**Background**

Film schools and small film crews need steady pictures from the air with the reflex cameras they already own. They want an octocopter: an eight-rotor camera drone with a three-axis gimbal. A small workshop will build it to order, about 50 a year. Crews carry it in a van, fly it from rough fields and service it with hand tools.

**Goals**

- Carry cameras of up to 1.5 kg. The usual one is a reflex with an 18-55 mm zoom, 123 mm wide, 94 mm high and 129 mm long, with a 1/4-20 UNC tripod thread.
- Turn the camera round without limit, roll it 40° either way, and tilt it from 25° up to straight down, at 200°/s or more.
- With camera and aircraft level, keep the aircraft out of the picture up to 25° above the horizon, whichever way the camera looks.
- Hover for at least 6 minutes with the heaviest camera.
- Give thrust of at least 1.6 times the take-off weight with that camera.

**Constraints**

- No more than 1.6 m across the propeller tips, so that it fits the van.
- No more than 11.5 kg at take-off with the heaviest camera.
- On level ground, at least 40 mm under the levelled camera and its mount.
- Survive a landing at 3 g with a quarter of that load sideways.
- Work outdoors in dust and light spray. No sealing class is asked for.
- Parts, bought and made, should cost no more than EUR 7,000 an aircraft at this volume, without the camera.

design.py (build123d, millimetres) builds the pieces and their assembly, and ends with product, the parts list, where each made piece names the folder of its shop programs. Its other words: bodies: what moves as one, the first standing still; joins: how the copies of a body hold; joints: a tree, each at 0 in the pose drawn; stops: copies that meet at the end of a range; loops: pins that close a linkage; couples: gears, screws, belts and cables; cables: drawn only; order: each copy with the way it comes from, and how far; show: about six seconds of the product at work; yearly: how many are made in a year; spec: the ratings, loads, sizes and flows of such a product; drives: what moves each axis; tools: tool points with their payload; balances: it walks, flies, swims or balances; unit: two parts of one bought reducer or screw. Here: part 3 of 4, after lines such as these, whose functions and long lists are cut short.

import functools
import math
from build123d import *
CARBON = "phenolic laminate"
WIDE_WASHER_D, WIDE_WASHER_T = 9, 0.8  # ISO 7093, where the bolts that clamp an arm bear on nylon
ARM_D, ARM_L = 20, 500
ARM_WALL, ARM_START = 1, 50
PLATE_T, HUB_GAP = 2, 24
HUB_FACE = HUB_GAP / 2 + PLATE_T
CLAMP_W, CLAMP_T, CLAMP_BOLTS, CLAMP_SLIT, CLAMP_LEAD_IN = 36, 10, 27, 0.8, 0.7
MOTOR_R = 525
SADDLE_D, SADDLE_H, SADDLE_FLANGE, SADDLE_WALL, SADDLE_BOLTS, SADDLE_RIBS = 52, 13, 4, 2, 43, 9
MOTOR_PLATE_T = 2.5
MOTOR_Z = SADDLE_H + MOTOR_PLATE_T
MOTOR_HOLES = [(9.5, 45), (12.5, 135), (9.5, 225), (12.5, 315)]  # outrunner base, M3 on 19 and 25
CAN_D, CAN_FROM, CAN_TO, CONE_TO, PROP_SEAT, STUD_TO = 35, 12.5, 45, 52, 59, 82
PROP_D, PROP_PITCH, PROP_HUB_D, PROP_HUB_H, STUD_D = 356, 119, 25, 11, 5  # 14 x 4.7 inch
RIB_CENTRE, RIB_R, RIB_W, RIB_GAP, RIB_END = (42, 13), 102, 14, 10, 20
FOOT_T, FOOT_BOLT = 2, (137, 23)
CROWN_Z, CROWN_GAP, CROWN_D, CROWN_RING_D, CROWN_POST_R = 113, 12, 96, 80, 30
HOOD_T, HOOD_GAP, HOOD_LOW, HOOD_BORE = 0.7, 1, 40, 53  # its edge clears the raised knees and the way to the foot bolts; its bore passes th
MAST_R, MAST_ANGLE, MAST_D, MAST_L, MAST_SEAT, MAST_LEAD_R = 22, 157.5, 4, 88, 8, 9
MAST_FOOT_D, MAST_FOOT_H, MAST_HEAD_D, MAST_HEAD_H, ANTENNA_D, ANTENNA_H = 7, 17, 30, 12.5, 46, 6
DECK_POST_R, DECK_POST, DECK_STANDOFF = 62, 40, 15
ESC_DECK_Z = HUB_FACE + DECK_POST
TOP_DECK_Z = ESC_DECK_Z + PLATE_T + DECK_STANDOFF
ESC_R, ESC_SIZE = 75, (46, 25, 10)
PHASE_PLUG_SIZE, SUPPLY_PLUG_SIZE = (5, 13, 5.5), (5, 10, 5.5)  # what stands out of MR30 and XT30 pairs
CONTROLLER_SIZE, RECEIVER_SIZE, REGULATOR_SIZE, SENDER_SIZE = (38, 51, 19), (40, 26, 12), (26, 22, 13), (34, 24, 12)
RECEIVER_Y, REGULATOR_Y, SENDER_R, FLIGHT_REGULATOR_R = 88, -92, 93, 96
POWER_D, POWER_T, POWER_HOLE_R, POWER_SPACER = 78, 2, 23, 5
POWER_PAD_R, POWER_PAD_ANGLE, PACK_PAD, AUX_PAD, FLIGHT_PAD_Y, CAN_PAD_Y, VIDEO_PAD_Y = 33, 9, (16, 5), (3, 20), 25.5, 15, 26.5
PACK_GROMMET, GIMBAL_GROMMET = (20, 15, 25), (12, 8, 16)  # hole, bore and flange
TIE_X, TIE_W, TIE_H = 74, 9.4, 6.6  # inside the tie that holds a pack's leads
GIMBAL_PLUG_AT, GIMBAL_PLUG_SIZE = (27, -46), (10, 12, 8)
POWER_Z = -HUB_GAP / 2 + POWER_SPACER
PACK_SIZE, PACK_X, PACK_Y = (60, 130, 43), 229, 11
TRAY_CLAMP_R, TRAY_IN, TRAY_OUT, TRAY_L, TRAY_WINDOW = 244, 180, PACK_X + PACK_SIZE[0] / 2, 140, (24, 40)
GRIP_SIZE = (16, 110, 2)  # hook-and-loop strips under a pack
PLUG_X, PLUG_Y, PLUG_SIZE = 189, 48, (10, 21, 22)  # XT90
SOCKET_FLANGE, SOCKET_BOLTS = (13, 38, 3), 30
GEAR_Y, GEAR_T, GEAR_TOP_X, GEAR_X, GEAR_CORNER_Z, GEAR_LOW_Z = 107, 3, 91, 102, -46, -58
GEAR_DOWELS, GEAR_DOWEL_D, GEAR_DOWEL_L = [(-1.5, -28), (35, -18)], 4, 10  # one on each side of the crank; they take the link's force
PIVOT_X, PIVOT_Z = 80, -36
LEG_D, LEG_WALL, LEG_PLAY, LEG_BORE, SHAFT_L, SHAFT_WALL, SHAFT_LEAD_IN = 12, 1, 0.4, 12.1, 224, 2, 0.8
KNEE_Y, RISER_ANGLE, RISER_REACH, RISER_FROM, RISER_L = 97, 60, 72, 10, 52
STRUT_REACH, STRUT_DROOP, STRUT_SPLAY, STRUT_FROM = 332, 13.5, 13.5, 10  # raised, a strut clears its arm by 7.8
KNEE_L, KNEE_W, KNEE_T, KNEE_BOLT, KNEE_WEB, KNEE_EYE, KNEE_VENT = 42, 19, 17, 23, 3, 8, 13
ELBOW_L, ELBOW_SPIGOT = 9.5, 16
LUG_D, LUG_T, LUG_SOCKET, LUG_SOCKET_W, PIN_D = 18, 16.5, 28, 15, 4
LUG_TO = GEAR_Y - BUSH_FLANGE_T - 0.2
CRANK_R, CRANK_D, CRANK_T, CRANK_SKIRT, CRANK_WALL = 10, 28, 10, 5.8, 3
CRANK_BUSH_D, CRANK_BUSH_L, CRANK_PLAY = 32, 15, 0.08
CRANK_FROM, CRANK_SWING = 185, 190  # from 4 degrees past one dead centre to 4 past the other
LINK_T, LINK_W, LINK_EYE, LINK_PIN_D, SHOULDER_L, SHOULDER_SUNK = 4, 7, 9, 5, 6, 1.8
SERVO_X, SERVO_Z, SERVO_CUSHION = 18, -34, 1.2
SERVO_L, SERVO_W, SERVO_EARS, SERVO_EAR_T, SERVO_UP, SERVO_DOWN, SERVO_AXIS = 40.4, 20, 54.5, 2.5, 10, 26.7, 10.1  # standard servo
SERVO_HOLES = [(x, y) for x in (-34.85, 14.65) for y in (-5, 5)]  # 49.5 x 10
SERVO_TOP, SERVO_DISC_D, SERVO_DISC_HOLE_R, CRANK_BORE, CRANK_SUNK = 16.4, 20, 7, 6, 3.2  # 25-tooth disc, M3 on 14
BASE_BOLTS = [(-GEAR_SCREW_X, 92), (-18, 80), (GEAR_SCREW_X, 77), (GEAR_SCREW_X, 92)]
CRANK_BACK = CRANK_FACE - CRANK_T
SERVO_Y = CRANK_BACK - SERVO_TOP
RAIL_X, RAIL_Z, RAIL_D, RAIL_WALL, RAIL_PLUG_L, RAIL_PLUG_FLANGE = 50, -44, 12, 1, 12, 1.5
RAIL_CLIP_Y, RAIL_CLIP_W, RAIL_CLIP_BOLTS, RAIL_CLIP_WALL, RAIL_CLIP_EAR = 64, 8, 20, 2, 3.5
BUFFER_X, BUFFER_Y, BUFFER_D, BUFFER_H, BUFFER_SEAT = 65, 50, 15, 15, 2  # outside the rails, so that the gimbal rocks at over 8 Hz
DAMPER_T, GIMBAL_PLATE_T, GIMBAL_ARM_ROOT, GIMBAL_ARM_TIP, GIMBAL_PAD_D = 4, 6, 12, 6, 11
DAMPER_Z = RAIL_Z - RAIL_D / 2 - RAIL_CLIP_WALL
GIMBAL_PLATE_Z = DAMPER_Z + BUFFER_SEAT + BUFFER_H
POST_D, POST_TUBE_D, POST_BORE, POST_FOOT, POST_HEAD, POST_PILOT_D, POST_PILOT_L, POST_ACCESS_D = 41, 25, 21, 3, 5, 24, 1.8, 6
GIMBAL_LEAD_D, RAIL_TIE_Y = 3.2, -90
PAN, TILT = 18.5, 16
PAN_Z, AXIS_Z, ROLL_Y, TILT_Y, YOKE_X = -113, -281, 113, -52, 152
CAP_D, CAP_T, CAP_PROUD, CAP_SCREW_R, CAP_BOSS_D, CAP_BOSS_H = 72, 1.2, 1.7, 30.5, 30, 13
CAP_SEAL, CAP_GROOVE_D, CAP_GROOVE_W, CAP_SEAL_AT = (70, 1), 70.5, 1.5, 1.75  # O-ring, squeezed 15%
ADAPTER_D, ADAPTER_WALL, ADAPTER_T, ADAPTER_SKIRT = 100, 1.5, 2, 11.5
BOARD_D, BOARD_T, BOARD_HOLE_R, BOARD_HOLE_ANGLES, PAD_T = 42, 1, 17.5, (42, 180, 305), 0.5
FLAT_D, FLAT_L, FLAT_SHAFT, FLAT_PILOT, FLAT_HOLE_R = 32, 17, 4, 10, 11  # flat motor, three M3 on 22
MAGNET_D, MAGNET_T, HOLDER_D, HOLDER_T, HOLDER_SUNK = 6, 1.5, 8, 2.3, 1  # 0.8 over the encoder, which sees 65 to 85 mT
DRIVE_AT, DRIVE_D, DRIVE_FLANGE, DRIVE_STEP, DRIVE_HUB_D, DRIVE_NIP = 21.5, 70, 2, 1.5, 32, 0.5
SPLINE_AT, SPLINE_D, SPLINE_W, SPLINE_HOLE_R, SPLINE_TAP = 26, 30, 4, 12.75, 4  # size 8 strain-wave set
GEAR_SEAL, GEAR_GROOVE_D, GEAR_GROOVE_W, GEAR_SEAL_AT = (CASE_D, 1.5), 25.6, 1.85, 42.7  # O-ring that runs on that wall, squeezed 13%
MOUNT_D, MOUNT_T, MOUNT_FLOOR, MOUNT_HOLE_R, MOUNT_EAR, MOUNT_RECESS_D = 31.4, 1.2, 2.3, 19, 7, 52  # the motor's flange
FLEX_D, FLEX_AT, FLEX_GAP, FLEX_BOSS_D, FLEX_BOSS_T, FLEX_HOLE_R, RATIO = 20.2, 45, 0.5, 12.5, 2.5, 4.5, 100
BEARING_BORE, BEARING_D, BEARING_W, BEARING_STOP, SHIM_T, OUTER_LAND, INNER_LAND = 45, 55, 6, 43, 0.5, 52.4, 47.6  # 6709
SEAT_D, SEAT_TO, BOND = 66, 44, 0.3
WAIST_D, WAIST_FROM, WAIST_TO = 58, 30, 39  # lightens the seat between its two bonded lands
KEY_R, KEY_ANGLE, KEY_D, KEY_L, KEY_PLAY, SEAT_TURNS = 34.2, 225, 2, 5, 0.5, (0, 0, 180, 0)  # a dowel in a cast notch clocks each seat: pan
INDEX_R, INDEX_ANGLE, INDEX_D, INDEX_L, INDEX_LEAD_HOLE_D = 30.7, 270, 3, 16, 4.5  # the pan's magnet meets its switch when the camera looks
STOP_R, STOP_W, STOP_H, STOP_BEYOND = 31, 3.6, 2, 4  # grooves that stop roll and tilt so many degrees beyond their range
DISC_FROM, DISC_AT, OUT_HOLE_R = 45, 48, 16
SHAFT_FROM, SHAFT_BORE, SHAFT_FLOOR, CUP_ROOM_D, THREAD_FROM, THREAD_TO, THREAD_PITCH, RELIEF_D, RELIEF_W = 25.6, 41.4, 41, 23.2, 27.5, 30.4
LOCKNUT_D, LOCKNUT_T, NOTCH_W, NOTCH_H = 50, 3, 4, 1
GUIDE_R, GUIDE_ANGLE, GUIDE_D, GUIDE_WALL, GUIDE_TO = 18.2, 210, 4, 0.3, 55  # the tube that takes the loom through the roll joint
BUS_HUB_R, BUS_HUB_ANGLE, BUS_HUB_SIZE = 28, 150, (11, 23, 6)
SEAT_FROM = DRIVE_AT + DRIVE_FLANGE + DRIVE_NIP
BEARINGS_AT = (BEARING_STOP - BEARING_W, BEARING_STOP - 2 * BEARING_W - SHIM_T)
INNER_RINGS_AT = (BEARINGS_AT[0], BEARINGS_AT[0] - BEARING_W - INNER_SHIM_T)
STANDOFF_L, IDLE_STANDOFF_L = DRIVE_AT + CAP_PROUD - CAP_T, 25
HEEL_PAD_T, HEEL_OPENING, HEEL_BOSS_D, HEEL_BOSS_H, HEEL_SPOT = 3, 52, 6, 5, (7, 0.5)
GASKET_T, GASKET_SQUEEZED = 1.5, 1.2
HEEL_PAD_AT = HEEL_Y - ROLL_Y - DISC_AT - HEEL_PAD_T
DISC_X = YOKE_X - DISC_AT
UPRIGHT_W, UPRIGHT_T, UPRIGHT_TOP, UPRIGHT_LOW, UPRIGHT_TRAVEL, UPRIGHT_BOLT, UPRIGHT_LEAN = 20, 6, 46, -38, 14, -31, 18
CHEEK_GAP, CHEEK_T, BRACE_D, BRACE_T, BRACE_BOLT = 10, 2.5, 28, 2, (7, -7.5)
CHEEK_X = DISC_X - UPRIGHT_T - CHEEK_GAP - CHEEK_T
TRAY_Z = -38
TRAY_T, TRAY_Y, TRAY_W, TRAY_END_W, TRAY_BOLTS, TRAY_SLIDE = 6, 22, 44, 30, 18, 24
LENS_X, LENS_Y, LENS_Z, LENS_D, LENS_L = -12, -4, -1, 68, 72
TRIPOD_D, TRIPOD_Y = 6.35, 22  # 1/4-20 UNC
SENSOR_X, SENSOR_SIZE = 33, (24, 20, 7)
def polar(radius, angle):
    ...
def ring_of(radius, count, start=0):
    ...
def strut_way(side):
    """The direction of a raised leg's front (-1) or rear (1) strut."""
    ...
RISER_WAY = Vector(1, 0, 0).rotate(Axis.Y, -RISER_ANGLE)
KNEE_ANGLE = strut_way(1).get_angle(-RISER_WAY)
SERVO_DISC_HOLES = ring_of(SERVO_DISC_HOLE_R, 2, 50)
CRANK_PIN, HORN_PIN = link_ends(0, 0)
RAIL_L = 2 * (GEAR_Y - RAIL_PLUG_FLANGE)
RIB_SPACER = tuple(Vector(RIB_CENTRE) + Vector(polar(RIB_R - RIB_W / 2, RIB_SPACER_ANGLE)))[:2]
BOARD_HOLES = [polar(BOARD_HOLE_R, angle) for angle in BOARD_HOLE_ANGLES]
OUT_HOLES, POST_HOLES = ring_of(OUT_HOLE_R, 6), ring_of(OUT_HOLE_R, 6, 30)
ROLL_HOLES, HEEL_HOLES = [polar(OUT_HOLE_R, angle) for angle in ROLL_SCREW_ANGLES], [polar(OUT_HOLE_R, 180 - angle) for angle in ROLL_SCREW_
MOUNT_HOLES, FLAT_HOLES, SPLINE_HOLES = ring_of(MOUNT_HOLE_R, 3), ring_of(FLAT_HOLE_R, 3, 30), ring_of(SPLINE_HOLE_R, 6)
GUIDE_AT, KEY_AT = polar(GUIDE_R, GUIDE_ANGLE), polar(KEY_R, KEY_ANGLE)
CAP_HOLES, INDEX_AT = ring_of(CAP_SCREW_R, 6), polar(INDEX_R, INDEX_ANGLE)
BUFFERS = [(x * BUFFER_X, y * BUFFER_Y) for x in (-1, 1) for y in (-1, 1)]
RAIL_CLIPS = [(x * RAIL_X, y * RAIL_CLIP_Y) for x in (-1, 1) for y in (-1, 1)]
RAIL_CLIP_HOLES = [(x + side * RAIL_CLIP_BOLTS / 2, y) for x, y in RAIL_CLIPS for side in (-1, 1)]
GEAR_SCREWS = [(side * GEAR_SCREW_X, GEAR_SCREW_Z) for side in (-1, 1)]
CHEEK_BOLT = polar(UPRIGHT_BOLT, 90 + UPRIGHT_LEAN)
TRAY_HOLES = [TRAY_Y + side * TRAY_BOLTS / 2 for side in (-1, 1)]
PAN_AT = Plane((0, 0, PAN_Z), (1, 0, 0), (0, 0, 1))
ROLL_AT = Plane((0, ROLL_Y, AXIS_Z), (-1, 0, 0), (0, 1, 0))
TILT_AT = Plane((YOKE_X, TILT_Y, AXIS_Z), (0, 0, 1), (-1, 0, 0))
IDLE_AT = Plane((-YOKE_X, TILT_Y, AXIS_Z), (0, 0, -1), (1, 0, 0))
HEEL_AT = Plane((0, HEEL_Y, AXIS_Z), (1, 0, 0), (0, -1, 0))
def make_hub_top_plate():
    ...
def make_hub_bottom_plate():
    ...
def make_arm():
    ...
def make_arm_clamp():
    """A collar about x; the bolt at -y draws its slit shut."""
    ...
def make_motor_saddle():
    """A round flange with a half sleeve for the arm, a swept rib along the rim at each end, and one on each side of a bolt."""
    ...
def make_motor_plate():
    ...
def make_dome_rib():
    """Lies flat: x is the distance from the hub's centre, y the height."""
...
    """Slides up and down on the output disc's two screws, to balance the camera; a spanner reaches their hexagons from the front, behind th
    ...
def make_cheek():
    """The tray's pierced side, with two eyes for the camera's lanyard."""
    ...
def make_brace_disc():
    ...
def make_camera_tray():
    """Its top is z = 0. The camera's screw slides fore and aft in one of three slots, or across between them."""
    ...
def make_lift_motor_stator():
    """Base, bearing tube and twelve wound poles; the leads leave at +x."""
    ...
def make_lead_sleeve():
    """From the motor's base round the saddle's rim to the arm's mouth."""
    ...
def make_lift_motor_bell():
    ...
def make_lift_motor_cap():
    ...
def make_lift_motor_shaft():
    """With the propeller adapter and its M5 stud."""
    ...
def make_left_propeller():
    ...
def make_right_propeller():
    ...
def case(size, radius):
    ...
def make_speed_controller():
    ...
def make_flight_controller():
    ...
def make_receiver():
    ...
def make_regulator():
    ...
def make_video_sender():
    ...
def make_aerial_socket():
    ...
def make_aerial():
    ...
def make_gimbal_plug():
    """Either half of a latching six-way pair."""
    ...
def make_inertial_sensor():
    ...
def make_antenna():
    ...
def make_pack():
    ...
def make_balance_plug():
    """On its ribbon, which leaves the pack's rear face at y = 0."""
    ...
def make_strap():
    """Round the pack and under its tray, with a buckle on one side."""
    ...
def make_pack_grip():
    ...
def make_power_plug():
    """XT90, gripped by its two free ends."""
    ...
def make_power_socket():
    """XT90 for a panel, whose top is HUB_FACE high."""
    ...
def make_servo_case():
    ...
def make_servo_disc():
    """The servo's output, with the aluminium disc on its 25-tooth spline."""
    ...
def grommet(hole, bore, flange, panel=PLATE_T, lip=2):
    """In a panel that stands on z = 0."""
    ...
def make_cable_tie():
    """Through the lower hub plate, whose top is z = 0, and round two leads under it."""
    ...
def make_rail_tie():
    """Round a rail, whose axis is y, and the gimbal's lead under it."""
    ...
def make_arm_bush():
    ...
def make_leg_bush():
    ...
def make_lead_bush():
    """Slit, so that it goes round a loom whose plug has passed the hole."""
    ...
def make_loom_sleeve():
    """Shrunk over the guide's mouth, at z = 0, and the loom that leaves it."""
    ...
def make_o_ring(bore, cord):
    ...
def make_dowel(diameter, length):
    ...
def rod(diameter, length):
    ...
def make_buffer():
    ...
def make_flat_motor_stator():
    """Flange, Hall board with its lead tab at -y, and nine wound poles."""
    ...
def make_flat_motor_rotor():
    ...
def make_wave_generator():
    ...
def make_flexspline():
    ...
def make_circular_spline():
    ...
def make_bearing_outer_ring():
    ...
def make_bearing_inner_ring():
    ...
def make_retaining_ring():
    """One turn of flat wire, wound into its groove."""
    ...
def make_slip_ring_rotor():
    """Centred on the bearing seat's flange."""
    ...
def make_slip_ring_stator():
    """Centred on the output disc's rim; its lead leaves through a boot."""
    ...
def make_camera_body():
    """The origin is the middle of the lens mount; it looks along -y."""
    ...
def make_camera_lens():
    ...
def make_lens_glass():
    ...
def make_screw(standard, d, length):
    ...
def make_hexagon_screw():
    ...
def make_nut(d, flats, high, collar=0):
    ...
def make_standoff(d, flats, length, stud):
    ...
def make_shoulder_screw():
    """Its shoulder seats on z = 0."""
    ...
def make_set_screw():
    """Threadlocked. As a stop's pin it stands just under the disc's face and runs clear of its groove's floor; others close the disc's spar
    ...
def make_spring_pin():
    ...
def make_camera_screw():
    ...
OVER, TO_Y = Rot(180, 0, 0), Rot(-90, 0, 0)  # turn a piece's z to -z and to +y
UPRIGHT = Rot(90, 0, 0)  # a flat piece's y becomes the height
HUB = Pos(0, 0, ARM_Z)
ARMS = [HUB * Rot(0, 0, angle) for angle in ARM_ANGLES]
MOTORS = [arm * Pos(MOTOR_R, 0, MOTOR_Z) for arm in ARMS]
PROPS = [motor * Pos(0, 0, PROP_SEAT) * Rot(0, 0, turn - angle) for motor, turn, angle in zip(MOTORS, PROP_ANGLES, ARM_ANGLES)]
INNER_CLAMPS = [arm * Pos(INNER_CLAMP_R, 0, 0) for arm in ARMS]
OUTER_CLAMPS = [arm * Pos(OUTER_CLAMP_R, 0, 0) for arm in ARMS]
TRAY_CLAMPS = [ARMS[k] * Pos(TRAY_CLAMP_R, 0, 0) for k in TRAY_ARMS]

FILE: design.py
MAST = HUB * Pos(*polar(MAST_R, MAST_ANGLE), CROWN_Z + PLATE_T)
MAST_TOP = MAST_FOOT_H + MAST_L + MAST_HEAD_H - 2 * MAST_SEAT
SENDER, FLIGHT_REGULATOR = (ARMS[k] * Pos(r, 0, HUB_FACE) for k, r in ((6, SENDER_R), (2, FLIGHT_REGULATOR_R)))
ESCS = [arm * Pos(ESC_R, 0, ESC_DECK_Z + PLATE_T) for arm in ARMS]
GIMBAL_PLUG = HUB * Pos(*GIMBAL_PLUG_AT, -HUB_FACE) * OVER
AERIAL = SENDER * Pos(12, -8, SENDER_SIZE[2])
SIDES = [HUB, HUB * Rot(0, 0, 180)]  # right, left
PACKS = [HUB * Pos(x, PACK_Y, HUB_FACE + GRIP_SIZE[2]) for x in (PACK_X, -PACK_X)]
PLUGS = [side * Pos(PLUG_X, PLUG_Y, 0) for side in SIDES]
SERVOS = [side * Pos(SERVO_X, SERVO_Y, SERVO_Z) * TO_Y for side in SIDES]
CRANKS = [servo * Rot(0, 0, -CRANK_FROM) for servo in SERVOS]
LINK_AT = Plane(CRANK_PIN + Vector(0, 0.1, 0), HORN_PIN - CRANK_PIN, (0, 1, 0)).location
LEGS = [side * Pos(PIVOT_X, 0, PIVOT_Z) for side in SIDES]
LUGS = [leg * Pos(0, end * KNEE_Y, 0) * Rot(0, -RISER_ANGLE, 0) * Rot(90 - 90 * end, 0, 0) for leg in LEGS for end in (1, -1)]

GEAR_BOLTS, GEAR_PINS = ([side * Pos(x, GEAR_Y + GEAR_T, z) * TO_Y for side in SIDES for x, z in places] for places in (GEAR_SCREWS, GEAR_DOWELS))
KNEES = [leg * Plane(Vector(0, end * KNEE_Y, 0) + RISER_WAY * RISER_REACH, strut_way(end), strut_way(end).cross(RISER_WAY)).location for leg in LEGS for end in (1, -1)]
ELBOWS = [leg * Plane(Vector(0, end * KNEE_Y, 0) + RISER_WAY * RISER_REACH + strut_way(end) * STRUT_REACH, (0, -end, 0), Vector(0, end, 0).cross(strut_way(end))).location
          for leg in LEGS for end in (1, -1)]
KNEE_BOLTS = [knee * Pos(*polar(KNEE_BOLT, angle)) * turn for knee, turn in zip(KNEES, (OVER, Pos()) * 2) for angle in (0, -KNEE_ANGLE)]
GIMBAL = HUB * Rot(0, 0, PAN)
HOUSINGS = PAN_J, ROLL_J, TILT_J, IDLE_J = [GIMBAL * plane.location for plane in (PAN_AT, ROLL_AT, TILT_AT, IDLE_AT)]
OUTPUTS = [housing * Rot(0, 0, turn) for housing, turn in zip(HOUSINGS, (-PAN, 0, -TILT - UPRIGHT_LEAN, TILT + UPRIGHT_LEAN))]
SEATS = [housing * Rot(0, 0, turn) for housing, turn in zip(HOUSINGS, SEAT_TURNS)]
DRIVES = HOUSINGS[:3]
LID_FRAMES = DRIVES + [IDLE_J * Pos(0, 0, SEAT_FROM - IDLE_STANDOFF_L + STANDOFF_L - DRIVE_AT)]
CAPS = [frame * Rot(0, 0, 180) for frame in LID_FRAMES]
ROTOR_BACKS = [drive * Pos(0, 0, DRIVE_AT - FLAT_L + HOLDER_SUNK) * OVER for drive in DRIVES]
BUS_HUBS = [drive * Rot(0, 0, BUS_HUB_ANGLE) * Pos(BUS_HUB_R, 0, DRIVE_AT) * OVER for drive in DRIVES[:2]]
GUIDE = ROLL_J * Rot(0, 0, GUIDE_ANGLE)
GUIDE_ENDS = [GUIDE * Plane(guide_path() @ end, (0, 1, 0), (guide_path() % end) * (2 * end - 1)).location for end in (0, 1)]  # in the heel, and in the drum
HEEL = GIMBAL * HEEL_AT.location
CRADLE = GIMBAL * Pos(0, TILT_Y, AXIS_Z) * Rot(TILT, 0, 0)
LEANING = CRADLE * Rot(UPRIGHT_LEAN, 0, 0)
CAMERA = CRADLE * Pos(LENS_X, LENS_Y, LENS_Z)
HANDS = (1, -1)  # the cradle's driven and idle side


def flank(hand, x, y=0, z=0, frame=CRADLE):
    """On the cradle, x from its middle, with the piece's z pointing inward."""
    return frame * Pos(hand * x, y, z) * Rot(0, -90 * hand, 0)


def flat_on_flank(hand, inner, thickness, frame=CRADLE):
    return frame * Plane((inner if hand > 0 else -inner - thickness, 0, 0), (0, 1, 0), (1, 0, 0)).location


def pair(places, pitch, z):
    return [place * Pos(0, side * pitch / 2, z) for place in places for side in (-1, 1)]


def halves(places):
    """The lower halves of a set of split clamps, then the upper ones."""
    return [place * turn for turn in (Pos(), OVER) for place in places]


def spread(places, points, z):
    return [place * Pos(x, y, z) for place in places for x, y in points]


def copies(piece, places, turn=Pos()):
    return [place * turn * piece for place in places]


if __name__ == "__main__":
    lock_nut, washer, wide_washer = make_nut(3, 5.5, 2.4, 1.6), ring(3.2, 7, 0, 0.5), ring(3.2, WIDE_WASHER_D, 0, WIDE_WASHER_T)
    button = functools.partial(make_screw, "ISO7380")
    socket_cap = functools.partial(make_screw, "ISO4762")
    countersunk = functools.partial(make_screw, "ISO10642")
    assembly = Compound(children=[
        HUB * Pos(0, 0, -HUB_FACE) * make_hub_bottom_plate(),  # Hub bottom plate-1
        HUB * Pos(0, 0, HUB_GAP / 2) * make_hub_top_plate(),  # Hub top plate-1
        *copies(make_arm(), ARMS, Pos(ARM_START, 0, 0)),  # Arm
        *copies(make_arm_bush(), [arm * Pos(x, 0, 0) * Rot(0, turn, 0) for arm in ARMS for x, turn in ((ARM_START, -90), (ARM_START + ARM_L, 90))]),  # Arm bush
        *copies(grommet(*PACK_GROMMET), SIDES, Pos(PACK_PAD[0], 0, -HUB_FACE)),  # Pack grommet
        HUB * Pos(0, -AUX_PAD[1], -HUB_FACE) * grommet(*GIMBAL_GROMMET),  # Gimbal grommet-1
        *copies(make_cable_tie(), SIDES, Pos(TIE_X, 0, -HUB_GAP / 2)),  # Cable tie
        GIMBAL_PLUG * Pos(0, -GIMBAL_PLUG_SIZE[1] / 2, 0) * make_gimbal_plug(),  # Gimbal socket-1
        GIMBAL_PLUG * Pos(0, GIMBAL_PLUG_SIZE[1] / 2, 0) * make_gimbal_plug(),  # Gimbal plug-1
        *copies(make_arm_clamp(), INNER_CLAMPS + OUTER_CLAMPS + TRAY_CLAMPS),  # Arm clamp
        *copies(button(3, 35), pair(INNER_CLAMPS, CLAMP_BOLTS, HUB_FACE)),  # Inner bolt
        *copies(lock_nut, pair(INNER_CLAMPS, CLAMP_BOLTS, -HUB_FACE), OVER),  # Inner nut
        *copies(wide_washer, pair(OUTER_CLAMPS, CLAMP_BOLTS, HUB_FACE + FOOT_T), OVER),  # Outer washer
        *copies(socket_cap(3, 35), pair(OUTER_CLAMPS, CLAMP_BOLTS, HUB_FACE + FOOT_T)),  # Outer bolt
        *copies(lock_nut, pair(OUTER_CLAMPS, CLAMP_BOLTS, -HUB_FACE), OVER),  # Outer nut
        *copies(make_motor_saddle(), halves([arm * Pos(MOTOR_R, 0, 0) for arm in ARMS]), Pos(0, 0, -SADDLE_H)),  # Motor saddle
        *copies(make_motor_plate(), MOTORS, Pos(0, 0, -MOTOR_PLATE_T)),  # Motor plate
        *copies(socket_cap(3, 35), pair(MOTORS, SADDLE_BOLTS, 0)),  # Saddle bolt
        *copies(wide_washer, pair(MOTORS, SADDLE_BOLTS, -MOTOR_Z - SADDLE_H), OVER),  # Saddle washer
        *copies(lock_nut, pair(MOTORS, SADDLE_BOLTS, -MOTOR_Z - SADDLE_H - WIDE_WASHER_T), OVER),  # Saddle nut
        *copies(countersunk(3, 8), spread(MOTORS, [polar(*hole) for hole in MOTOR_HOLES], -MOTOR_PLATE_T), OVER),  # Lift motor screw
        *copies(make_lift_motor_stator(), MOTORS),  # Lift motor stator
        *copies(make_lead_sleeve(), MOTORS),  # Lead sleeve
        *copies(make_lift_motor_bell(), MOTORS),  # Lift motor bell
        *copies(make_lift_motor_cap(), MOTORS),  # Lift motor cap
        *copies(make_lift_motor_shaft(), MOTORS),  # Lift motor shaft
        *copies(make_left_propeller(), PROPS[::2]),  # Left propeller
        *copies(make_right_propeller(), PROPS[1::2]),  # Right propeller
        *copies(ring(5.3, 15, 0, 1), PROPS, Pos(0, 0, PROP_HUB_H)),  # Propeller washer
        *copies(make_nut(STUD_D, 8, 4.7, 1.5), PROPS, Pos(0, 0, PROP_HUB_H + 1)),  # Propeller nut
        *copies(make_rib_foot(), OUTER_CLAMPS, Pos(0, 0, HUB_FACE)),  # Rib foot
        *copies(make_dome_rib(), [arm * Pos(0, y, 0) for arm in ARMS for y in (-RIB_GAP / 2, RIB_GAP / 2 + PLATE_T)], UPRIGHT),  # Dome rib
        *copies(ring(3, 6, 0, RIB_GAP), ARMS, Pos(RIB_SPACER[0], -RIB_GAP / 2, RIB_SPACER[1]) * TO_Y),  # Rib spacer
        *copies(button(3, 6), [arm * Pos(RIB_SPACER[0], 0, RIB_SPACER[1]) * turn for arm in ARMS for turn in (UPRIGHT, TO_Y)], Pos(0, 0, RIB_GAP / 2 + PLATE_T)),  # Rib screw
        *copies(button(3, 20), ARMS, Pos(FOOT_BOLT[0], RIB_GAP / 2 + PLATE_T, FOOT_BOLT[1]) * TO_Y),  # Foot bolt
        *copies(lock_nut, ARMS, Pos(FOOT_BOLT[0], -RIB_GAP / 2 - PLATE_T, FOOT_BOLT[1]) * UPRIGHT),  # Foot nut
        HUB * Pos(0, 0, CROWN_Z) * make_crown_plate(),  # Crown plate-1
        HUB * make_dome_hood(),  # Dome hood-1
        HUB * Pos(*polar(MAST_LEAD_R, MAST_ANGLE), CROWN_Z) * grommet(*GIMBAL_GROMMET),  # Antenna grommet-1
        HUB * Pos(0, 0, CROWN_Z - CROWN_GAP - PLATE_T) * make_crown_ring(),  # Crown ring-1
        *copies(make_nut(3, 5.5, CROWN_GAP), spread([HUB], ring_of(CROWN_POST_R, 8), CROWN_Z - CROWN_GAP)),  # Crown standoff
        *copies(socket_cap(3, 8), spread([HUB], ring_of(CROWN_POST_R, 8), CROWN_Z + PLATE_T + HOOD_T)),  # Crown screw
        *copies(button(3, 6), spread([HUB], ring_of(CROWN_POST_R, 8), CROWN_Z - CROWN_GAP - PLATE_T), OVER),  # Crown ring screw
        MAST * make_mast_foot(),  # Mast foot-1
        MAST * Pos(0, 0, -PLATE_T) * OVER * button(3, 8),  # Mast screw-1
        MAST * Pos(0, 0, MAST_FOOT_H - MAST_SEAT) * make_mast(),  # Mast-1
        MAST * Pos(0, 0, MAST_TOP) * make_mast_head(),  # Mast head-1
        MAST * Pos(0, 0, MAST_TOP) * make_antenna(),  # Antenna-1
        HUB * Pos(0, 0, POWER_Z) * make_power_board(),  # Power board-1
        *copies(ring(3.2, 6, 0, POWER_SPACER), spread([HUB], ring_of(POWER_HOLE_R, 4, 45), -HUB_GAP / 2)),  # Power board spacer
        *copies(button(3, 14), spread([HUB], ring_of(POWER_HOLE_R, 4, 45), -HUB_FACE), OVER),  # Power board screw
        *copies(lock_nut, spread([HUB], ring_of(POWER_HOLE_R, 4, 45), POWER_Z + POWER_T)),  # Power board nut
        *copies(make_nut(3, 5.5, DECK_POST), spread([HUB], ring_of(DECK_POST_R, 4, 45), HUB_FACE)),  # Deck post
        *copies(button(3, 8), spread([HUB], ring_of(DECK_POST_R, 4, 45), HUB_GAP / 2), OVER),  # Deck post screw
        HUB * Pos(0, 0, ESC_DECK_Z) * make_controller_deck(),  # Controller deck-1
        *copies(make_standoff(3, 5.5, DECK_STANDOFF, 6), spread([HUB], ring_of(DECK_POST_R, 4, 45), ESC_DECK_Z + PLATE_T)),  # Deck standoff
        HUB * Pos(0, 0, TOP_DECK_Z) * make_avionics_deck(),  # Avionics deck-1
        *copies(button(3, 8), spread([HUB], ring_of(DECK_POST_R, 4, 45), TOP_DECK_Z + PLATE_T)),  # Deck screw
        *copies(make_speed_controller(), ESCS),  # Speed controller
        *copies(case(PHASE_PLUG_SIZE, 0.8), ESCS, Pos((ESC_SIZE[0] + PHASE_PLUG_SIZE[0]) / 2, 0, (ESC_SIZE[2] - PHASE_PLUG_SIZE[2]) / 2)),  # Phase plug
        *copies(case(SUPPLY_PLUG_SIZE, 0.8), ESCS, Pos(-(ESC_SIZE[0] + SUPPLY_PLUG_SIZE[0]) / 2, 0, (ESC_SIZE[2] - SUPPLY_PLUG_SIZE[2]) / 2)),  # Supply plug
        HUB * Pos(0, 0, TOP_DECK_Z + PLATE_T) * make_flight_controller(),  # Flight controller-1
        HUB * Pos(0, RECEIVER_Y, HUB_FACE) * make_receiver(),  # Receiver-1
        *copies(make_regulator(), [HUB * Pos(0, REGULATOR_Y, HUB_FACE), FLIGHT_REGULATOR]),  # Regulator
        SENDER * make_video_sender(),  # Video sender-1
        AERIAL * make_aerial_socket(),  # Aerial socket-1
        AERIAL * Pos(0, 0, 14) * make_aerial(),  # Aerial-1
        *copies(make_battery_tray(), SIDES, Pos(0, 0, HUB_GAP / 2)),  # Battery tray
        *copies(socket_cap(3, 32), pair(TRAY_CLAMPS, CLAMP_BOLTS, HUB_FACE)),  # Tray bolt
        *copies(wide_washer, pair(TRAY_CLAMPS, CLAMP_BOLTS, -HUB_GAP / 2), OVER),  # Tray washer
        *copies(lock_nut, pair(TRAY_CLAMPS, CLAMP_BOLTS, -HUB_GAP / 2 - WIDE_WASHER_T), OVER),  # Tray nut
        *copies(make_pack_grip(), spread(PACKS, [(side * (TRAY_WINDOW[0] + GRIP_SIZE[0]) / 2, -PACK_Y / 2) for side in (-1, 1)], -GRIP_SIZE[2])),  # Pack grip
        *copies(make_pack(), PACKS),  # Pack
        *copies(make_balance_plug(), [pack * Pos(x, PACK_SIZE[1] / 2, 30) for pack, x in zip(PACKS, (-19, -14))]),  # Balance plug
        *copies(make_strap(), PACKS),  # Strap
        *copies(make_power_socket(), PLUGS),  # Power socket
        *copies(button(3, 10), pair(PLUGS, SOCKET_BOLTS, HUB_FACE + SOCKET_FLANGE[2])),  # Socket bolt
        *copies(lock_nut, pair(PLUGS, SOCKET_BOLTS, HUB_GAP / 2), OVER),  # Socket nut
        *copies(make_power_plug(), PLUGS, Pos(0, 0, PLUG_SIZE[2])),  # Power plug
        *copies(make_retract_base(), SIDES),  # Retract base
        *copies(make_dowel(GEAR_DOWEL_D, GEAR_DOWEL_L), GEAR_PINS, OVER),  # Gear plate dowel
        *copies(socket_cap(3, 8), spread(SIDES, BASE_BOLTS, -HUB_GAP / 2)),  # Base bolt
        *copies(ring(CRANK_D + CRANK_PLAY, CRANK_BUSH_D, SERVO_TOP - CRANK_SKIRT, CRANK_BUSH_L), SERVOS),  # Crank bush
        *copies(make_servo_case(), SERVOS),  # Retract servo
        *copies(grommet(4.4, 3, 6.6, SERVO_EAR_T, SERVO_CUSHION), spread(SERVOS, SERVO_HOLES, 0)),  # Servo grommet
        *copies(make_screw("TAPPING", 2.9, 9.5), spread(SERVOS, SERVO_HOLES, -SERVO_CUSHION), OVER),  # Servo screw
        *copies(make_servo_disc(), CRANKS),  # Servo disc
        *copies(make_crank(), CRANKS, Pos(0, 0, SERVO_TOP)),  # Crank
        *copies(socket_cap(3, 10), spread(CRANKS, SERVO_DISC_HOLES, SERVO_TOP + CRANK_T - CRANK_SUNK)),  # Crank screw
        *copies(make_retract_link(), SIDES, LINK_AT),  # Retract link
        *copies(make_shoulder_screw(), SIDES, Pos(CRANK_PIN) * TO_Y * Pos(0, 0, -SHOULDER_SUNK)),  # Crank pin
        *copies(make_shoulder_screw(), SIDES, Pos(HORN_PIN) * TO_Y * Pos(0, 0, -SHOULDER_SUNK)),  # Horn pin
        *copies(make_leg_horn(), LUGS[::2], Pos(0, CRANK_BACK - KNEE_Y, 0) * TO_Y),  # Leg horn
        *copies(make_gear_plate(), SIDES, Pos(0, GEAR_Y + GEAR_T, 0) * UPRIGHT),  # Gear plate
        *copies(button(3, 8), GEAR_BOLTS),  # Gear plate bolt
        *copies(make_leg_bush(), [side * Pos(x * PIVOT_X, GEAR_Y, PIVOT_Z) for side in SIDES for x in (-1, 1)], TO_Y),  # Leg bush
        *copies(make_leg_shaft(), LEGS, Rot(0, -RISER_ANGLE, 0) * Rot(0, 0, 90) * Pos(-SHAFT_L / 2, 0, 0)),  # Leg shaft
        *copies(make_pivot_lug(), LUGS[1::2], Pos(0, LUG_TO - KNEE_Y - LUG_T, 0) * TO_Y),  # Pivot lug
        *copies(make_spring_pin(), LUGS, Pos(0, 0, LUG_D / 2)),  # Shaft pin
        *copies(make_riser(), KNEES, Rot(0, 0, -KNEE_ANGLE) * Pos(STRUT_FROM, 0, 0)),  # Riser
        *copies(make_knee(), KNEES),  # Knee
        *copies(button(3, 20), KNEE_BOLTS, Pos(0, 0, KNEE_T / 2 - 0.8)),  # Knee bolt
        *copies(lock_nut, KNEE_BOLTS, OVER * Pos(0, 0, KNEE_T / 2 - 0.8)),  # Knee nut
        *copies(make_strut(), KNEES, Pos(STRUT_FROM, 0, 0)),  # Strut
        *copies(make_skid_elbow(), ELBOWS),  # Skid elbow
        *copies(make_skid(), ELBOWS[::2], Pos(ELBOW_L, 0, 0)),  # Skid
        *copies(make_rail(), SIDES, Pos(RAIL_X, -RAIL_L / 2, RAIL_Z) * Rot(0, 0, 90)),  # Rail
        HUB * Pos(RAIL_X, RAIL_TIE_Y, RAIL_Z) * make_rail_tie(),  # Rail tie-1
        *copies(make_rail_plug(), [side * Pos(x * RAIL_X, GEAR_Y, RAIL_Z) for side in SIDES for x in (-1, 1)], UPRIGHT),  # Rail plug
        *copies(button(3, 10), [side * Pos(x * RAIL_X, GEAR_Y + GEAR_T, RAIL_Z) for side in SIDES for x in (-1, 1)], TO_Y),  # Rail screw
        *copies(make_rail_clip(), spread([HUB], RAIL_CLIPS, RAIL_Z)),  # Rail clip
        *copies(socket_cap(3, 16), spread([HUB], RAIL_CLIP_HOLES, RAIL_Z + RAIL_CLIP_EAR)),  # Clip bolt
        *copies(make_damper_plate(), SIDES, Pos(0, 0, DAMPER_Z - DAMPER_T)),  # Damper plate
        *copies(make_buffer_seat(), spread([HUB], BUFFERS, DAMPER_Z)),  # Buffer seat
        *copies(make_buffer(), spread([HUB], BUFFERS, DAMPER_Z + BUFFER_SEAT)),  # Buffer
        *copies(button(4, 10), [place * OVER for place in spread([HUB], BUFFERS, DAMPER_Z - DAMPER_T)] + spread([HUB], BUFFERS, GIMBAL_PLATE_Z + GIMBAL_PLATE_T)),  # Buffer screw
        HUB * Pos(0, 0, GIMBAL_PLATE_Z) * make_gimbal_plate(),  # Gimbal plate-1
        OUTPUTS[0] * Pos(0, 0, DISC_AT + ADAPTER_T) * make_gimbal_post(),  # Gimbal post-1
        *copies(washer, spread([HUB], POST_HOLES, GIMBAL_PLATE_Z + GIMBAL_PLATE_T)),  # Post washer
        *copies(button(3, 12), spread([HUB], POST_HOLES, GIMBAL_PLATE_Z + GIMBAL_PLATE_T + 0.5)),  # Post screw
        *copies(socket_cap(3, 10), spread(OUTPUTS[:1], OUT_HOLES, DISC_AT + ADAPTER_T + POST_FOOT)),  # Post foot screw
        OUTPUTS[0] * Pos(0, 0, DISC_AT) * make_pan_adapter(),  # Pan adapter-1
        OUTPUTS[0] * make_slip_ring_stator(),  # Slip ring stator-1
        PAN_J * make_slip_ring_rotor(),  # Slip ring rotor-1
        GIMBAL * make_pan_arm(),  # Pan arm-1
        GIMBAL * make_yoke(),  # Yoke-1
        *copies(make_bearing_seat(), SEATS),  # Bearing seat
        *copies(make_dowel(KEY_D, KEY_L), SEATS, Pos(*KEY_AT, SEAT_TO - KEY_L)),  # Seat dowel
        *copies(make_bearing_outer_ring(), [drive * Pos(0, 0, z) for drive in DRIVES for z in BEARINGS_AT] + [IDLE_J * Pos(0, 0, INNER_RINGS_AT[1])]),  # Bearing outer ring
        *copies(make_bearing_inner_ring(), [output * Pos(0, 0, z) for output in OUTPUTS[:3] for z in INNER_RINGS_AT] + [OUTPUTS[3] * Pos(0, 0, INNER_RINGS_AT[1])]),  # Bearing inner ring
        *copies(make_bearing_shim(), DRIVES),  # Bearing shim
        *copies(make_inner_shim(), OUTPUTS[:3]),  # Inner shim
        OUTPUTS[3] * make_idle_sleeve(),  # Idle sleeve-1
        *copies(make_bearing_spacer(), DRIVES),  # Bearing spacer
        *copies(make_output_shaft(), OUTPUTS[::2]),  # Output shaft
        OUTPUTS[1] * make_roll_shaft(),  # Roll shaft-1
        OUTPUTS[3] * make_idle_shaft(),  # Idle shaft-1
        *copies(make_o_ring(*GEAR_SEAL), OUTPUTS[:3], Pos(0, 0, GEAR_SEAL_AT)),  # Gear seal
        *copies(make_locknut(), OUTPUTS),  # Locknut
        *copies(make_retaining_ring(), OUTPUTS),  # Retaining ring
        OUTPUTS[0] * Pos(*INDEX_AT, DISC_FROM) * rod(INDEX_D, DISC_AT - DISC_FROM),  # Index magnet-1
        SEATS[0] * Pos(*INDEX_AT, SEAT_TO - INDEX_L) * rod(INDEX_D, INDEX_L),  # Index switch-1
        *copies(make_set_screw(), OUTPUTS[1:3], Pos(STOP_R, 0, DISC_AT - 0.5)),  # Stop screw
        *copies(make_flexspline(), OUTPUTS[:3]),  # Flexspline
        *copies(socket_cap(2, 5), spread(OUTPUTS[:3], ring_of(FLEX_HOLE_R, 6), FLEX_AT - FLEX_BOSS_T), OVER),  # Flexspline screw
        *copies(make_drive_plate(), DRIVES),  # Drive plate
        GUIDE * make_loom_guide(),  # Loom guide-1
        *copies(make_loom_sleeve(), GUIDE_ENDS),  # Loom sleeve
        *copies(case(BUS_HUB_SIZE, 0.6), BUS_HUBS),  # Bus hub
        *copies(make_circular_spline(), DRIVES),  # Circular spline
        *copies(socket_cap(2, 8), spread(DRIVES, SPLINE_HOLES, SPLINE_AT), OVER),  # Spline screw
        *copies(make_wave_generator(), DRIVES),  # Wave generator
        *copies(make_flat_motor_stator(), DRIVES),  # Flat motor stator
        *copies(make_flat_motor_rotor(), DRIVES),  # Flat motor rotor
        *copies(make_motor_flange(), DRIVES),  # Motor flange
        *copies(countersunk(3, 6), spread(DRIVES, FLAT_HOLES, DRIVE_AT + MOUNT_FLOOR)),  # Flat motor screw
        *copies(socket_cap(2, 4), spread(DRIVES, MOUNT_HOLES, DRIVE_AT), OVER),  # Flange screw
        *copies(make_magnet_holder(), ROTOR_BACKS),  # Magnet holder
        *copies(rod(MAGNET_D, MAGNET_T), ROTOR_BACKS, Pos(0, 0, HOLDER_T - MAGNET_T + 0.5)),  # Encoder magnet
        *copies(make_standoff(2.5, 5, STANDOFF_L, 8), spread(DRIVES, CAP_HOLES, DRIVE_AT), OVER),  # Cap standoff
        *copies(make_standoff(2.5, 5, IDLE_STANDOFF_L, 6), spread([IDLE_J], CAP_HOLES, SEAT_FROM), OVER),  # Idle standoff
        CAPS[0] * make_pan_cap(),  # Pan cap-1
        *copies(make_drum_cap(), CAPS[1:]),  # Drum cap

        *copies(make_o_ring(*CAP_SEAL), CAPS, Pos(0, 0, CAP_SEAL_AT)),  # Cap seal
        HEEL * OVER * make_heel_gasket(),  # Heel gasket-1
        HEEL * Pos(0, 0, -GASKET_SQUEEZED) * OVER * make_heel_cap(),  # Heel cap-1
        *copies(button(2.5, 6), spread(LID_FRAMES, CAP_HOLES, -CAP_PROUD) + spread([HEEL], CAP_HOLES, -CAP_T - GASKET_SQUEEZED), OVER),  # Cap screw
        *copies(make_board_pad(), CAPS, Pos(0, 0, -PAD_T)),  # Board pad
        *copies(make_servo_board(), CAPS[:3]),  # Servo board
        CAPS[3] * make_gimbal_board(),  # Gimbal board-1
        *copies(make_screw("ISO7045", 2, 6), spread(CAPS, BOARD_HOLES, -CAP_PROUD), OVER),  # Board screw
        *copies(make_nut(2, 4, 1.6), spread(CAPS, BOARD_HOLES, BOARD_T)),  # Board nut
        OUTPUTS[3] * Pos(0, OUT_HOLE_R, 0) * make_lead_bush(),  # Lead bush-1
        *copies(rod(INDEX_D + 0.1, SEAT_TO - WAIST_TO), SEATS[1:], Pos(*INDEX_AT, WAIST_TO)),  # Blanking plug
        *copies(make_set_screw(), spread(OUTPUTS[2:3], [(x, y) for x, y in OUT_HOLES if abs(y) > 1], DISC_AT)),  # Disc screw
        *copies(socket_cap(3, 8), spread([HEEL], HEEL_HOLES, HEEL_PAD_AT + HEEL_SPOT[1]), OVER),  # Heel screw
        *copies(make_upright(), [flat_on_flank(hand, DISC_X - UPRIGHT_T, UPRIGHT_T, LEANING) for hand in HANDS]),  # Upright
        *copies(washer, [flank(hand, DISC_X - UPRIGHT_T, 0, z * OUT_HOLE_R, LEANING) for hand in HANDS for z in (-1, 1)]),  # Upright washer
        *copies(make_hexagon_screw(), [flank(hand, DISC_X - UPRIGHT_T - 0.5, 0, z * OUT_HOLE_R, LEANING) for hand in HANDS for z in (-1, 1)]),  # Upright screw
        *copies(ring(3.2, 6, 0, CHEEK_GAP), [flank(hand, DISC_X - UPRIGHT_T, *CHEEK_BOLT) for hand in HANDS]),  # Cheek spacer
        *copies(ring(3.2, 6, 0, CHEEK_GAP - BRACE_T), [flank(hand, DISC_X - UPRIGHT_T) for hand in HANDS]),  # Brace spacer
        *copies(make_cheek(), [flat_on_flank(hand, CHEEK_X, CHEEK_T) for hand in HANDS]),  # Cheek
        *copies(make_brace_disc(), [flat_on_flank(hand, CHEEK_X + CHEEK_T, BRACE_T) for hand in HANDS]),  # Brace disc
        *copies(button(3, 18), [flank(hand, CHEEK_X, *CHEEK_BOLT) for hand in HANDS]),  # Cheek screw
        *copies(button(3, 14), [flank(hand, CHEEK_X + CHEEK_T) for hand in HANDS]),  # Brace screw
        *copies(button(3, 10), [flank(hand, CHEEK_X, *BRACE_BOLT) for hand in HANDS]),  # Brace bolt
        *copies(lock_nut, [flank(hand, CHEEK_X + CHEEK_T + BRACE_T, *BRACE_BOLT) for hand in HANDS], OVER),  # Brace nut
        CRADLE * Pos(0, TRAY_Y, TRAY_Z) * make_camera_tray(),  # Camera tray-1
        *copies(button(3, 10), [flank(hand, CHEEK_X + CHEEK_T, y, TRAY_Z - TRAY_T / 2) for hand in HANDS for y in TRAY_HOLES], OVER),  # Tray screw
        CRADLE * Pos(SENSOR_X, TRAY_Y, TRAY_Z - TRAY_T) * OVER * make_inertial_sensor(),  # Inertial sensor-1
        CAMERA * make_camera_body(),  # Camera body-1
        CAMERA * UPRIGHT * make_camera_lens(),  # Camera lens-1
        CAMERA * UPRIGHT * make_lens_glass(),  # Lens glass-1
        CRADLE * Pos(LENS_X, TRIPOD_Y, TRAY_Z - TRAY_T) * OVER * make_camera_screw(),  # Camera screw-1
    ])


# The product

X, Y, Z = (1, 0, 0), (0, 1, 0), (0, 0, 1)
NX, NY, NZ = (-1, 0, 0), (0, -1, 0), (0, 0, -1)


def spot(frame, point=(0, 0, 0)):
    return [round(v, 4) for v in (frame * Pos(*point)).position]


def way(frame, direction=Z):
    return [round(v, 6) for v in ((frame * Pos(*direction)).position - frame.position).normalized()]


def nth(piece, k, each=1):
    """The k-th set of copies of a piece, counted from 0."""
    return [f"{piece}-{k * each + i + 1}" for i in range(each)]


def one(piece, k=0):
    return f"{piece}-{k + 1}"


def every(piece, count):
    return nth(piece, 0, count)


def made(name, material, finish, **more):
    return {name: {"folder": name.lower().replace(" ", "_"), "material": material, "finish": finish, **more}}


def unit(name, bought, material, finish, grams, **more):
    return {name: {"bought": bought, "material": material, "finish": finish, "grams": grams, **more}}


def standard(bought, *names, **more):
    return {name: {"bought": bought, "finish": "stainless steel", **more} for name in names}


def thread(d, pitch, start, end, at=(0, 0), male=False):
    return {"male": male, "d": d, "pitch": pitch, "from": [*at, start], "to": [*at, end]}


ALUMINIUM, STRONG_ALUMINIUM, CAST_ALUMINIUM, NYLON, FILLED = "aluminium 6061-T6", "aluminium 7075-T6", "aluminium A356", "PA12", "PA6-GF30"
BLACK, GLOSS, ANODISED, BRIGHT, ORANGE = "#161618 plastic", "#101013 paint", "#1a1a1d anodised", "aluminium", "#d98418 paint"
LIFT_MOTOR = "brushless outrunner motor 2826, 360 KV, 22.2 V 450 W, with propeller adapter"
FLAT_MOTOR = "flat brushless motor 32 mm, 18 V 15 W, 25 mN m, winding of 7.7 ohm, with Hall sensors"
REDUCER = "strain wave reducer, cup component set 8, 100 to 1, 2.4 N m, bore 4"
BEARING = "thin section ball bearing 6709 2RS, sealed, 45 x 55 x 6"
SERVO = "hobby servo standard 65 g, digital, 270 deg, 3.2 N m, with aluminium disc and grommets"
SLIP_RING = "pancake slip ring 72 x 94 x 6, 2 circuits of 8 A and 4 of 2 A"
SPEED_CONTROLLER = "brushless speed controller 6S 40 A, sleeved, with its MR30 and XT30 plugs"
XT90 = "XT90 connector pair with panel flange, 90 A"
PACK = "lithium polymer pack 6S, 22.2 V 5 Ah 30 C, with balance lead"
REFLEX = "reflex camera with 18-55 mm zoom lens and its own 7.4 V battery"
GIMBAL_CONNECTOR = "latching wire-to-wire connector pair, six ways, 8.5 A"
SMALL_GROMMET, CABLE_TIE = "rubber grommet for a 12 mm hole, 12 x 8, 2 mm panel", "cable tie 2.5 x 100, nylon, 80 N"
SENDER_UNIT = "video sender 5.8 GHz, 7 to 24 V 3 W, with aerial"

# Screws in metal threads and the bearings' locknuts are set with medium threadlocker; the M3 and M5 nuts have nylon inserts.
# Threadlocker can crack the hood's ABS, so the crown screws are bought with a nylon patch and go in dry.
PIECES = {
    **made("Hub bottom plate", CARBON, BLACK), **made("Hub top plate", CARBON, BLACK),
    **made("Arm clamp", FILLED, BLACK), **made("Motor saddle", FILLED, BLACK), **made("Motor plate", ALUMINIUM, BRIGHT),
    **made("Rib foot", NYLON, BLACK), **made("Dome rib", CARBON, BLACK), **made("Dome hood", "ABS", "#e8e8e4 plastic"), **made("Crown plate", CARBON, BLACK), **made("Crown ring", CARBON, BLACK),
    **made("Mast foot", ALUMINIUM, ANODISED), **made("Mast", STRONG_ALUMINIUM, ANODISED), **made("Mast head", ALUMINIUM, BRIGHT),
    **made("Controller deck", CARBON, BLACK), **made("Avionics deck", CARBON, BLACK), **made("Battery tray", ALUMINIUM, ANODISED),
    **made("Power board", "FR4", "green plastic"), **made("Servo board", "FR4", "green plastic"), **made("Gimbal board", "FR4", "green plastic"),
    **made("Retract base", ALUMINIUM, ANODISED), **made("Crank", STRONG_ALUMINIUM, BRIGHT), **made("Retract link", ALUMINIUM, BRIGHT), **made("Gear plate", ALUMINIUM, ANODISED),
    **made("Leg shaft", STRONG_ALUMINIUM, ANODISED), **made("Leg horn", STRONG_ALUMINIUM, ANODISED), **made("Pivot lug", ALUMINIUM, ANODISED),
    **made("Riser", ALUMINIUM, ANODISED), **made("Knee", NYLON, "#34363a plastic"), **made("Strut", ALUMINIUM, ANODISED),
    **made("Skid elbow", NYLON, BLACK),
    **made("Rail", ALUMINIUM, ANODISED), **made("Rail plug", ALUMINIUM, BRIGHT), **made("Rail clip", NYLON, BLACK),
    **made("Damper plate", ALUMINIUM, ANODISED), **made("Buffer seat", ALUMINIUM, BRIGHT), **made("Gimbal plate", ALUMINIUM, ANODISED), **made("Gimbal post", ALUMINIUM, ANODISED),
    **made("Pan adapter", ALUMINIUM, BRIGHT), **made("Pan arm", CAST_ALUMINIUM, GLOSS), **made("Yoke", CAST_ALUMINIUM, GLOSS),
    **made("Bearing seat", ALUMINIUM, BRIGHT), **made("Bearing shim", "stainless steel 304", "stainless steel"), **made("Bearing spacer", ALUMINIUM, BRIGHT), **made("Drive plate", ALUMINIUM, "#55565a anodised"),
    **made("Motor flange", ALUMINIUM, BRIGHT), **made("Loom guide", "stainless steel 304", "stainless steel"),
    **made("Inner shim", "stainless steel 304", "stainless steel"), **made("Idle sleeve", ALUMINIUM, BRIGHT), **made("Magnet holder", ALUMINIUM, BRIGHT),
    **{name: piece for shaft in ("Output shaft", "Roll shaft", "Idle shaft")
       for name, piece in made(shaft, ALUMINIUM, BRIGHT, threads=[thread(BEARING_BORE, THREAD_PITCH, THREAD_FROM, THREAD_TO, male=True)]).items()},
    **made("Locknut", ALUMINIUM, BRIGHT, threads=[thread(BEARING_BORE, THREAD_PITCH, INNER_RINGS_AT[1] - LOCKNUT_T, INNER_RINGS_AT[1])]),
    **made("Pan cap", ALUMINIUM, ANODISED), **made("Drum cap", ALUMINIUM, BRIGHT), **made("Heel cap", ALUMINIUM, BRIGHT),
    **made("Board pad", "silicone", "grey plastic"), **made("Heel gasket", "silicone", "black rubber"),
    **made("Upright", ALUMINIUM, ANODISED), **made("Cheek", ALUMINIUM, BRIGHT), **made("Brace disc", ALUMINIUM, ANODISED), **made("Camera tray", ALUMINIUM, ANODISED),
    **unit("Arm", "carbon fibre tube 20 x 18 x 500, twill", "carbon fibre", GLOSS, 46), **unit("Skid", "carbon fibre tube 12 x 10 x 330, twill", "carbon fibre", GLOSS, 17.7),
    **unit("Lift motor stator", LIFT_MOTOR, "aluminium, electrical steel and copper", ORANGE, 105, threads=[thread(3, 0.5, 0, 6, polar(*hole)) for hole in MOTOR_HOLES]),
    **unit("Lift motor bell", LIFT_MOTOR, "steel", "#3d434c paint", 54), **unit("Lift motor cap", LIFT_MOTOR, "aluminium", ORANGE, 9), **unit("Lead sleeve", LIFT_MOTOR, "PVC", BLACK, 0.8),
    **unit("Lift motor shaft", LIFT_MOTOR, "steel", "stainless steel", 17, threads=[thread(STUD_D, 0.8, PROP_SEAT + PROP_HUB_H - 1, STUD_TO, male=True)]),
    **unit("Left propeller", "wooden propeller 14 x 4.7, anticlockwise", "beech", "#dcae86 paint", 24),
    **unit("Right propeller", "wooden propeller 14 x 4.7, clockwise", "beech", "#dcae86 paint", 24),
    **unit("Speed controller", SPEED_CONTROLLER, "circuit board in shrink sleeve", "#3f86d8 plastic", 32),
    **unit("Phase plug", SPEED_CONTROLLER, "PA6", "#3f8fe6 plastic", 1.2), **unit("Supply plug", SPEED_CONTROLLER, "PA6", BLACK, 0.9),
    **unit("Flight controller", "flight controller with gyros, accelerometers, barometer and battery voltage input, 7.4 V 3 W", "aluminium", "#8d9196 paint", 60),
    **unit("Receiver", "radio receiver 2.4 GHz, 14 channels, 7.4 V 0.5 W", "ABS", BLACK, 16),
    **unit("Regulator", "switching regulator 22.2 V to 7.4 V 10 A, fused", "circuit board in shrink sleeve", "#8db8e8 plastic", 20),
    **unit("Video sender", SENDER_UNIT, "aluminium", BLACK, 22), **unit("Aerial socket", SENDER_UNIT, "brass", "brass", 3), **unit("Aerial", SENDER_UNIT, "ABS", BLACK, 2),
    **unit("Antenna", "satellite receiver with compass, 5 V 0.3 W", "ABS", "#e8e8e4 plastic", 21),
    **unit("Inertial sensor", "inertial sensor module, cased, 3.3 V 20 mA, with an eight-way socket of 0.8 pitch", "ABS", BLACK, 6),
    **unit("Pack", PACK, "lithium polymer cells in shrink sleeve", "#2f62c8 plastic", 745), **unit("Balance plug", PACK, "PA6", "white plastic", 3),
    **unit("Strap", "hook-and-loop battery strap 16 x 300", "fabric", "#1c1c1c plastic", 5, flexible=True),
    **unit("Pack grip", "self-adhesive hook-and-loop tape 16 x 110, both halves", "fabric", "#1c1c1c plastic", 1.2),
    **unit("Power socket", XT90, "PA6", "#ecd93c plastic", 9), **unit("Power plug", XT90, "PA6", "#ecd93c plastic", 8),
    **unit("Retract servo", SERVO, "pa6, glass-filled", "black plastic", 63.8),
    **unit("Servo disc", SERVO, "aluminium", BRIGHT, 4, threads=[thread(3, 0.5, SERVO_TOP, SERVO_TOP - 3, at) for at in SERVO_DISC_HOLES]),
    **unit("Servo grommet", SERVO, "rubber", "black rubber", 0.1),
    **unit("Pack grommet", "rubber grommet for a 20 mm hole, 20 x 15, 2 mm panel", "rubber", "black rubber", 2, flexible=True),
    **unit("Gimbal grommet", SMALL_GROMMET, "rubber", "black rubber", 0.95, flexible=True), **unit("Antenna grommet", SMALL_GROMMET, "rubber", "black rubber", 0.95, flexible=True),
    **unit("Cable tie", CABLE_TIE, "pa66", BLACK, 0.3, flexible=True), **unit("Rail tie", CABLE_TIE, "pa66", BLACK, 0.3, flexible=True),
    **unit("Gimbal socket", GIMBAL_CONNECTOR, "PA6", BLACK, 1.5), **unit("Gimbal plug", GIMBAL_CONNECTOR, "PA6", BLACK, 1.5),
    **unit("Arm bush", "cable bush for an 18 mm hole, nylon", "PA6", BLACK, 0.6),
    **unit("Leg bush", "flanged plain bush 12 x 14 x 4, flange 20, plastic", "acetal (POM)", "#4b5058 plastic", 0.5),
    **unit("Crank bush", "plain bush 28 x 32 x 15, filled nylon", "PA6", "#4b5058 plastic", 4),
    **unit("Lead bush", "wire seal for an 8.5 mm cavity, silicone", "silicone", "black rubber", 0.35), **unit("Blanking plug", "blind plug for a 3.1 mm cavity, silicone", "silicone", "black rubber", 0.05),
    **unit("Loom sleeve", "heat-shrink sleeve 4.8 to 2.4, lined with adhesive, 8 long", "polyolefin", "black rubber", 0.06, flexible=True),
    **unit("Retaining ring", "spiral retaining ring for a 44 mm shaft, light duty, 0.8 thick", "stainless spring steel 301", "stainless steel", 2.7, flexible=True),
    **unit("Encoder magnet", "neodymium disc magnet 6 x 1.5, N42, diametrally magnetised", "neodymium", "nickel", 0.32),
    **unit("Index switch", "Hall switch in a 3 x 16 barrel, 4.5 to 24 V 5 mA, open collector, with lead and plug", "brass", "brass", 1),
    **unit("Bus hub", "passive CAN and power splitter, 8 A through, four keyed six-way sockets with supply contacts of 6.5 A", "circuit board", BLACK, 2.5),
    **unit("Shaft pin", "slotted spring pin ISO 8752 4 x 18, heavy duty, 11.24 kN", "spring steel", "blackened steel", 1.1),
    **unit("Buffer", "rubber buffer mount 15 x 15 M4, two tapped holes", "rubber", "black rubber", 7, threads=[thread(4, 0.7, 0, 4.5), thread(4, 0.7, BUFFER_H, BUFFER_H - 4.5)]),
    **unit("Slip ring stator", SLIP_RING, "FR4 with gold tracks", BLACK, 16), **unit("Slip ring rotor", SLIP_RING, "FR4 with gold brushes", BLACK, 10),
    **unit("Bearing outer ring", BEARING, "bearing steel", "ground steel", 14), **unit("Bearing inner ring", BEARING, "bearing steel", "ground steel", 11),
    **unit("Flexspline", REDUCER, "alloy steel", "bright steel", 5.1, flexible=True), **unit("Circular spline", REDUCER, "cast iron", "grey steel", 13),
    **unit("Wave generator", REDUCER, "bearing steel", "bright steel", 7.8),
    **unit("Flat motor stator", FLAT_MOTOR, "aluminium, electrical steel and copper", BRIGHT, 30,
           threads=[thread(3, 0.5, DRIVE_AT, DRIVE_AT - 4.5, at) for at in FLAT_HOLES]),
    **unit("Flat motor rotor", FLAT_MOTOR, "steel", "bright steel", 20),
    **unit("Camera body", REFLEX, "PC", "#141415 plastic", 570, threads=[thread(TRIPOD_D, 1.27, TRAY_Z - LENS_Z, TRAY_Z - LENS_Z + 6, (0, TRIPOD_Y - LENS_Y))]),
    **unit("Camera lens", REFLEX, "PC", "#1b1b1d plastic", 200), **unit("Lens glass", REFLEX, "glass", "#0b1414 paint", 20),
    **unit("Camera screw", "camera screw 1/4-20 UNC x 10.5", "stainless steel", "stainless steel", 7, threads=[thread(TRIPOD_D, 1.27, -TRAY_T + 1, -TRAY_T - 4.5, male=True)]),
    **standard("shoulder screw 5 x 6, M4, 12.9", "Crank pin", "Horn pin", material="alloy steel 12.9", finish="blackened steel", grams=3.4, threads=[thread(4, 0.7, -2, -8, male=True)]),
    **unit("Propeller washer", "large or penny washer ISO7093 M5, 15 x 1, zinc steel", "mild steel", "zinc steel", 1.2),
    **unit("Rib spacer", "aluminium round spacer M3 x 10, threaded, outside 6", "aluminium", BRIGHT, 0.6, threads=[thread(3, 0.5, 0, RIB_GAP)]),
    **unit("Crown standoff", "hexagon standoff M3 x 12, female-female, aluminium", "aluminium", BRIGHT, 0.6, threads=[thread(3, 0.5, 0, CROWN_GAP)]),
    **unit("Deck post", "hexagon standoff M3 x 40, female-female, aluminium", "aluminium", BRIGHT, 2.1, threads=[thread(3, 0.5, 0, DECK_POST)]),
    **unit("Deck standoff", "male-female hexagon standoff M3 x 15 + 6, aluminium", "aluminium", BRIGHT, 1,
           threads=[thread(3, 0.5, 0, -6, male=True), thread(3, 0.5, DECK_STANDOFF, DECK_STANDOFF - 7)]),
    **unit("Cap standoff", "male-female hexagon standoff M2.5 x 22 + 8, aluminium", "aluminium", BRIGHT, 1.3,
           threads=[thread(2.5, 0.45, 0, -8, male=True), thread(2.5, 0.45, STANDOFF_L, STANDOFF_L - 7)]),
    **unit("Idle standoff", "male-female hexagon standoff M2.5 x 25 + 6, aluminium", "aluminium", BRIGHT, 1.4,
           threads=[thread(2.5, 0.45, 0, -6, male=True), thread(2.5, 0.45, IDLE_STANDOFF_L, IDLE_STANDOFF_L - 7)]),
    **unit("Power board spacer", "nylon spacer sleeve M3 x 5, outside 6", "PA6", "white plastic", 0.1),
    **unit("Cheek spacer", "aluminium round spacer M3 x 10, plain, outside 6", "aluminium", BRIGHT, 0.55),
    **unit("Brace spacer", "aluminium round spacer M3 x 8, plain, outside 6", "aluminium", BRIGHT, 0.45),
    **standard("ISO10511 M3", "Inner nut", "Outer nut", "Saddle nut", "Foot nut", "Power board nut", "Tray nut", "Knee nut", "Brace nut", "Socket nut"),
    **standard("ISO7040 M5", "Propeller nut", finish="blackened steel"), **standard("ISO4032 M2", "Board nut"),
    **standard("ISO4026 M3x5", "Stop screw", "Disc screw"), **standard("ISO7089 M3", "Upright washer", "Post washer"),
    **standard("large or penny washer ISO7093 M3, 9 x 0.8, stainless steel", "Outer washer", "Saddle washer", "Tray washer", material="stainless steel", grams=0.35),
    **standard("ISO4762 M2x4", "Flange screw", finish="blackened steel"), **standard("ISO4762 M2x5", "Flexspline screw", finish="blackened steel"), **standard("ISO4762 M2x8", "Spline screw", finish="blackened steel"),
    **standard("ISO4762 M3x8", "Crown screw", finish="blackened steel"),
    **standard("ISO4762 M3x10", "Crank screw", "Post foot screw"), **standard("ISO4017 M3x12", "Upright screw"), **standard("ISO4762 M3x8", "Heel screw", "Base bolt"),
    **standard("ISO4762 M3x16", "Clip bolt"), **standard("ISO4762 M3x32", "Tray bolt"), **standard("ISO4762 M3x35", "Outer bolt", "Saddle bolt"),
    **standard("ISO7380 M2.5x6", "Cap screw"), **standard("ISO7380 M3x6", "Rib screw", "Crown ring screw"),
    **standard("ISO7380 M3x8", "Mast screw", "Deck post screw", "Deck screw", "Gear plate bolt"), **standard("ISO7380 M3x10", "Rail screw", "Brace bolt", "Tray screw", "Socket bolt"),
    **standard("ISO7380 M3x14", "Power board screw", "Brace screw"), **standard("ISO7380 M3x18", "Cheek screw"), **standard("ISO7380 M3x20", "Foot bolt", "Knee bolt"),
    **standard("ISO7380 M3x35", "Inner bolt"), **standard("ISO7380 M3x12", "Post screw"), **standard("ISO7380 M4x10", "Buffer screw"),
    **standard("ISO10642 M3x8", "Lift motor screw"), **standard("ISO10642 M3x6", "Flat motor screw"), **standard("ISO7045 M2x6", "Board screw"),
    **standard("TAPPING 2.9x9.5", "Servo screw"), **standard("MAGNET 3x3", "Index magnet"),
    **standard("ISO2338 4x10", "Gear plate dowel"), **standard("ISO2338 2x5", "Seat dowel"),
    **standard("ORING 23x1.5", "Gear seal", material="rubber NBR", finish="black rubber"), **standard("ORING 70x1", "Cap seal", material="rubber NBR", finish="black rubber"),
}

SIDE_NAMES = ("right", "left")
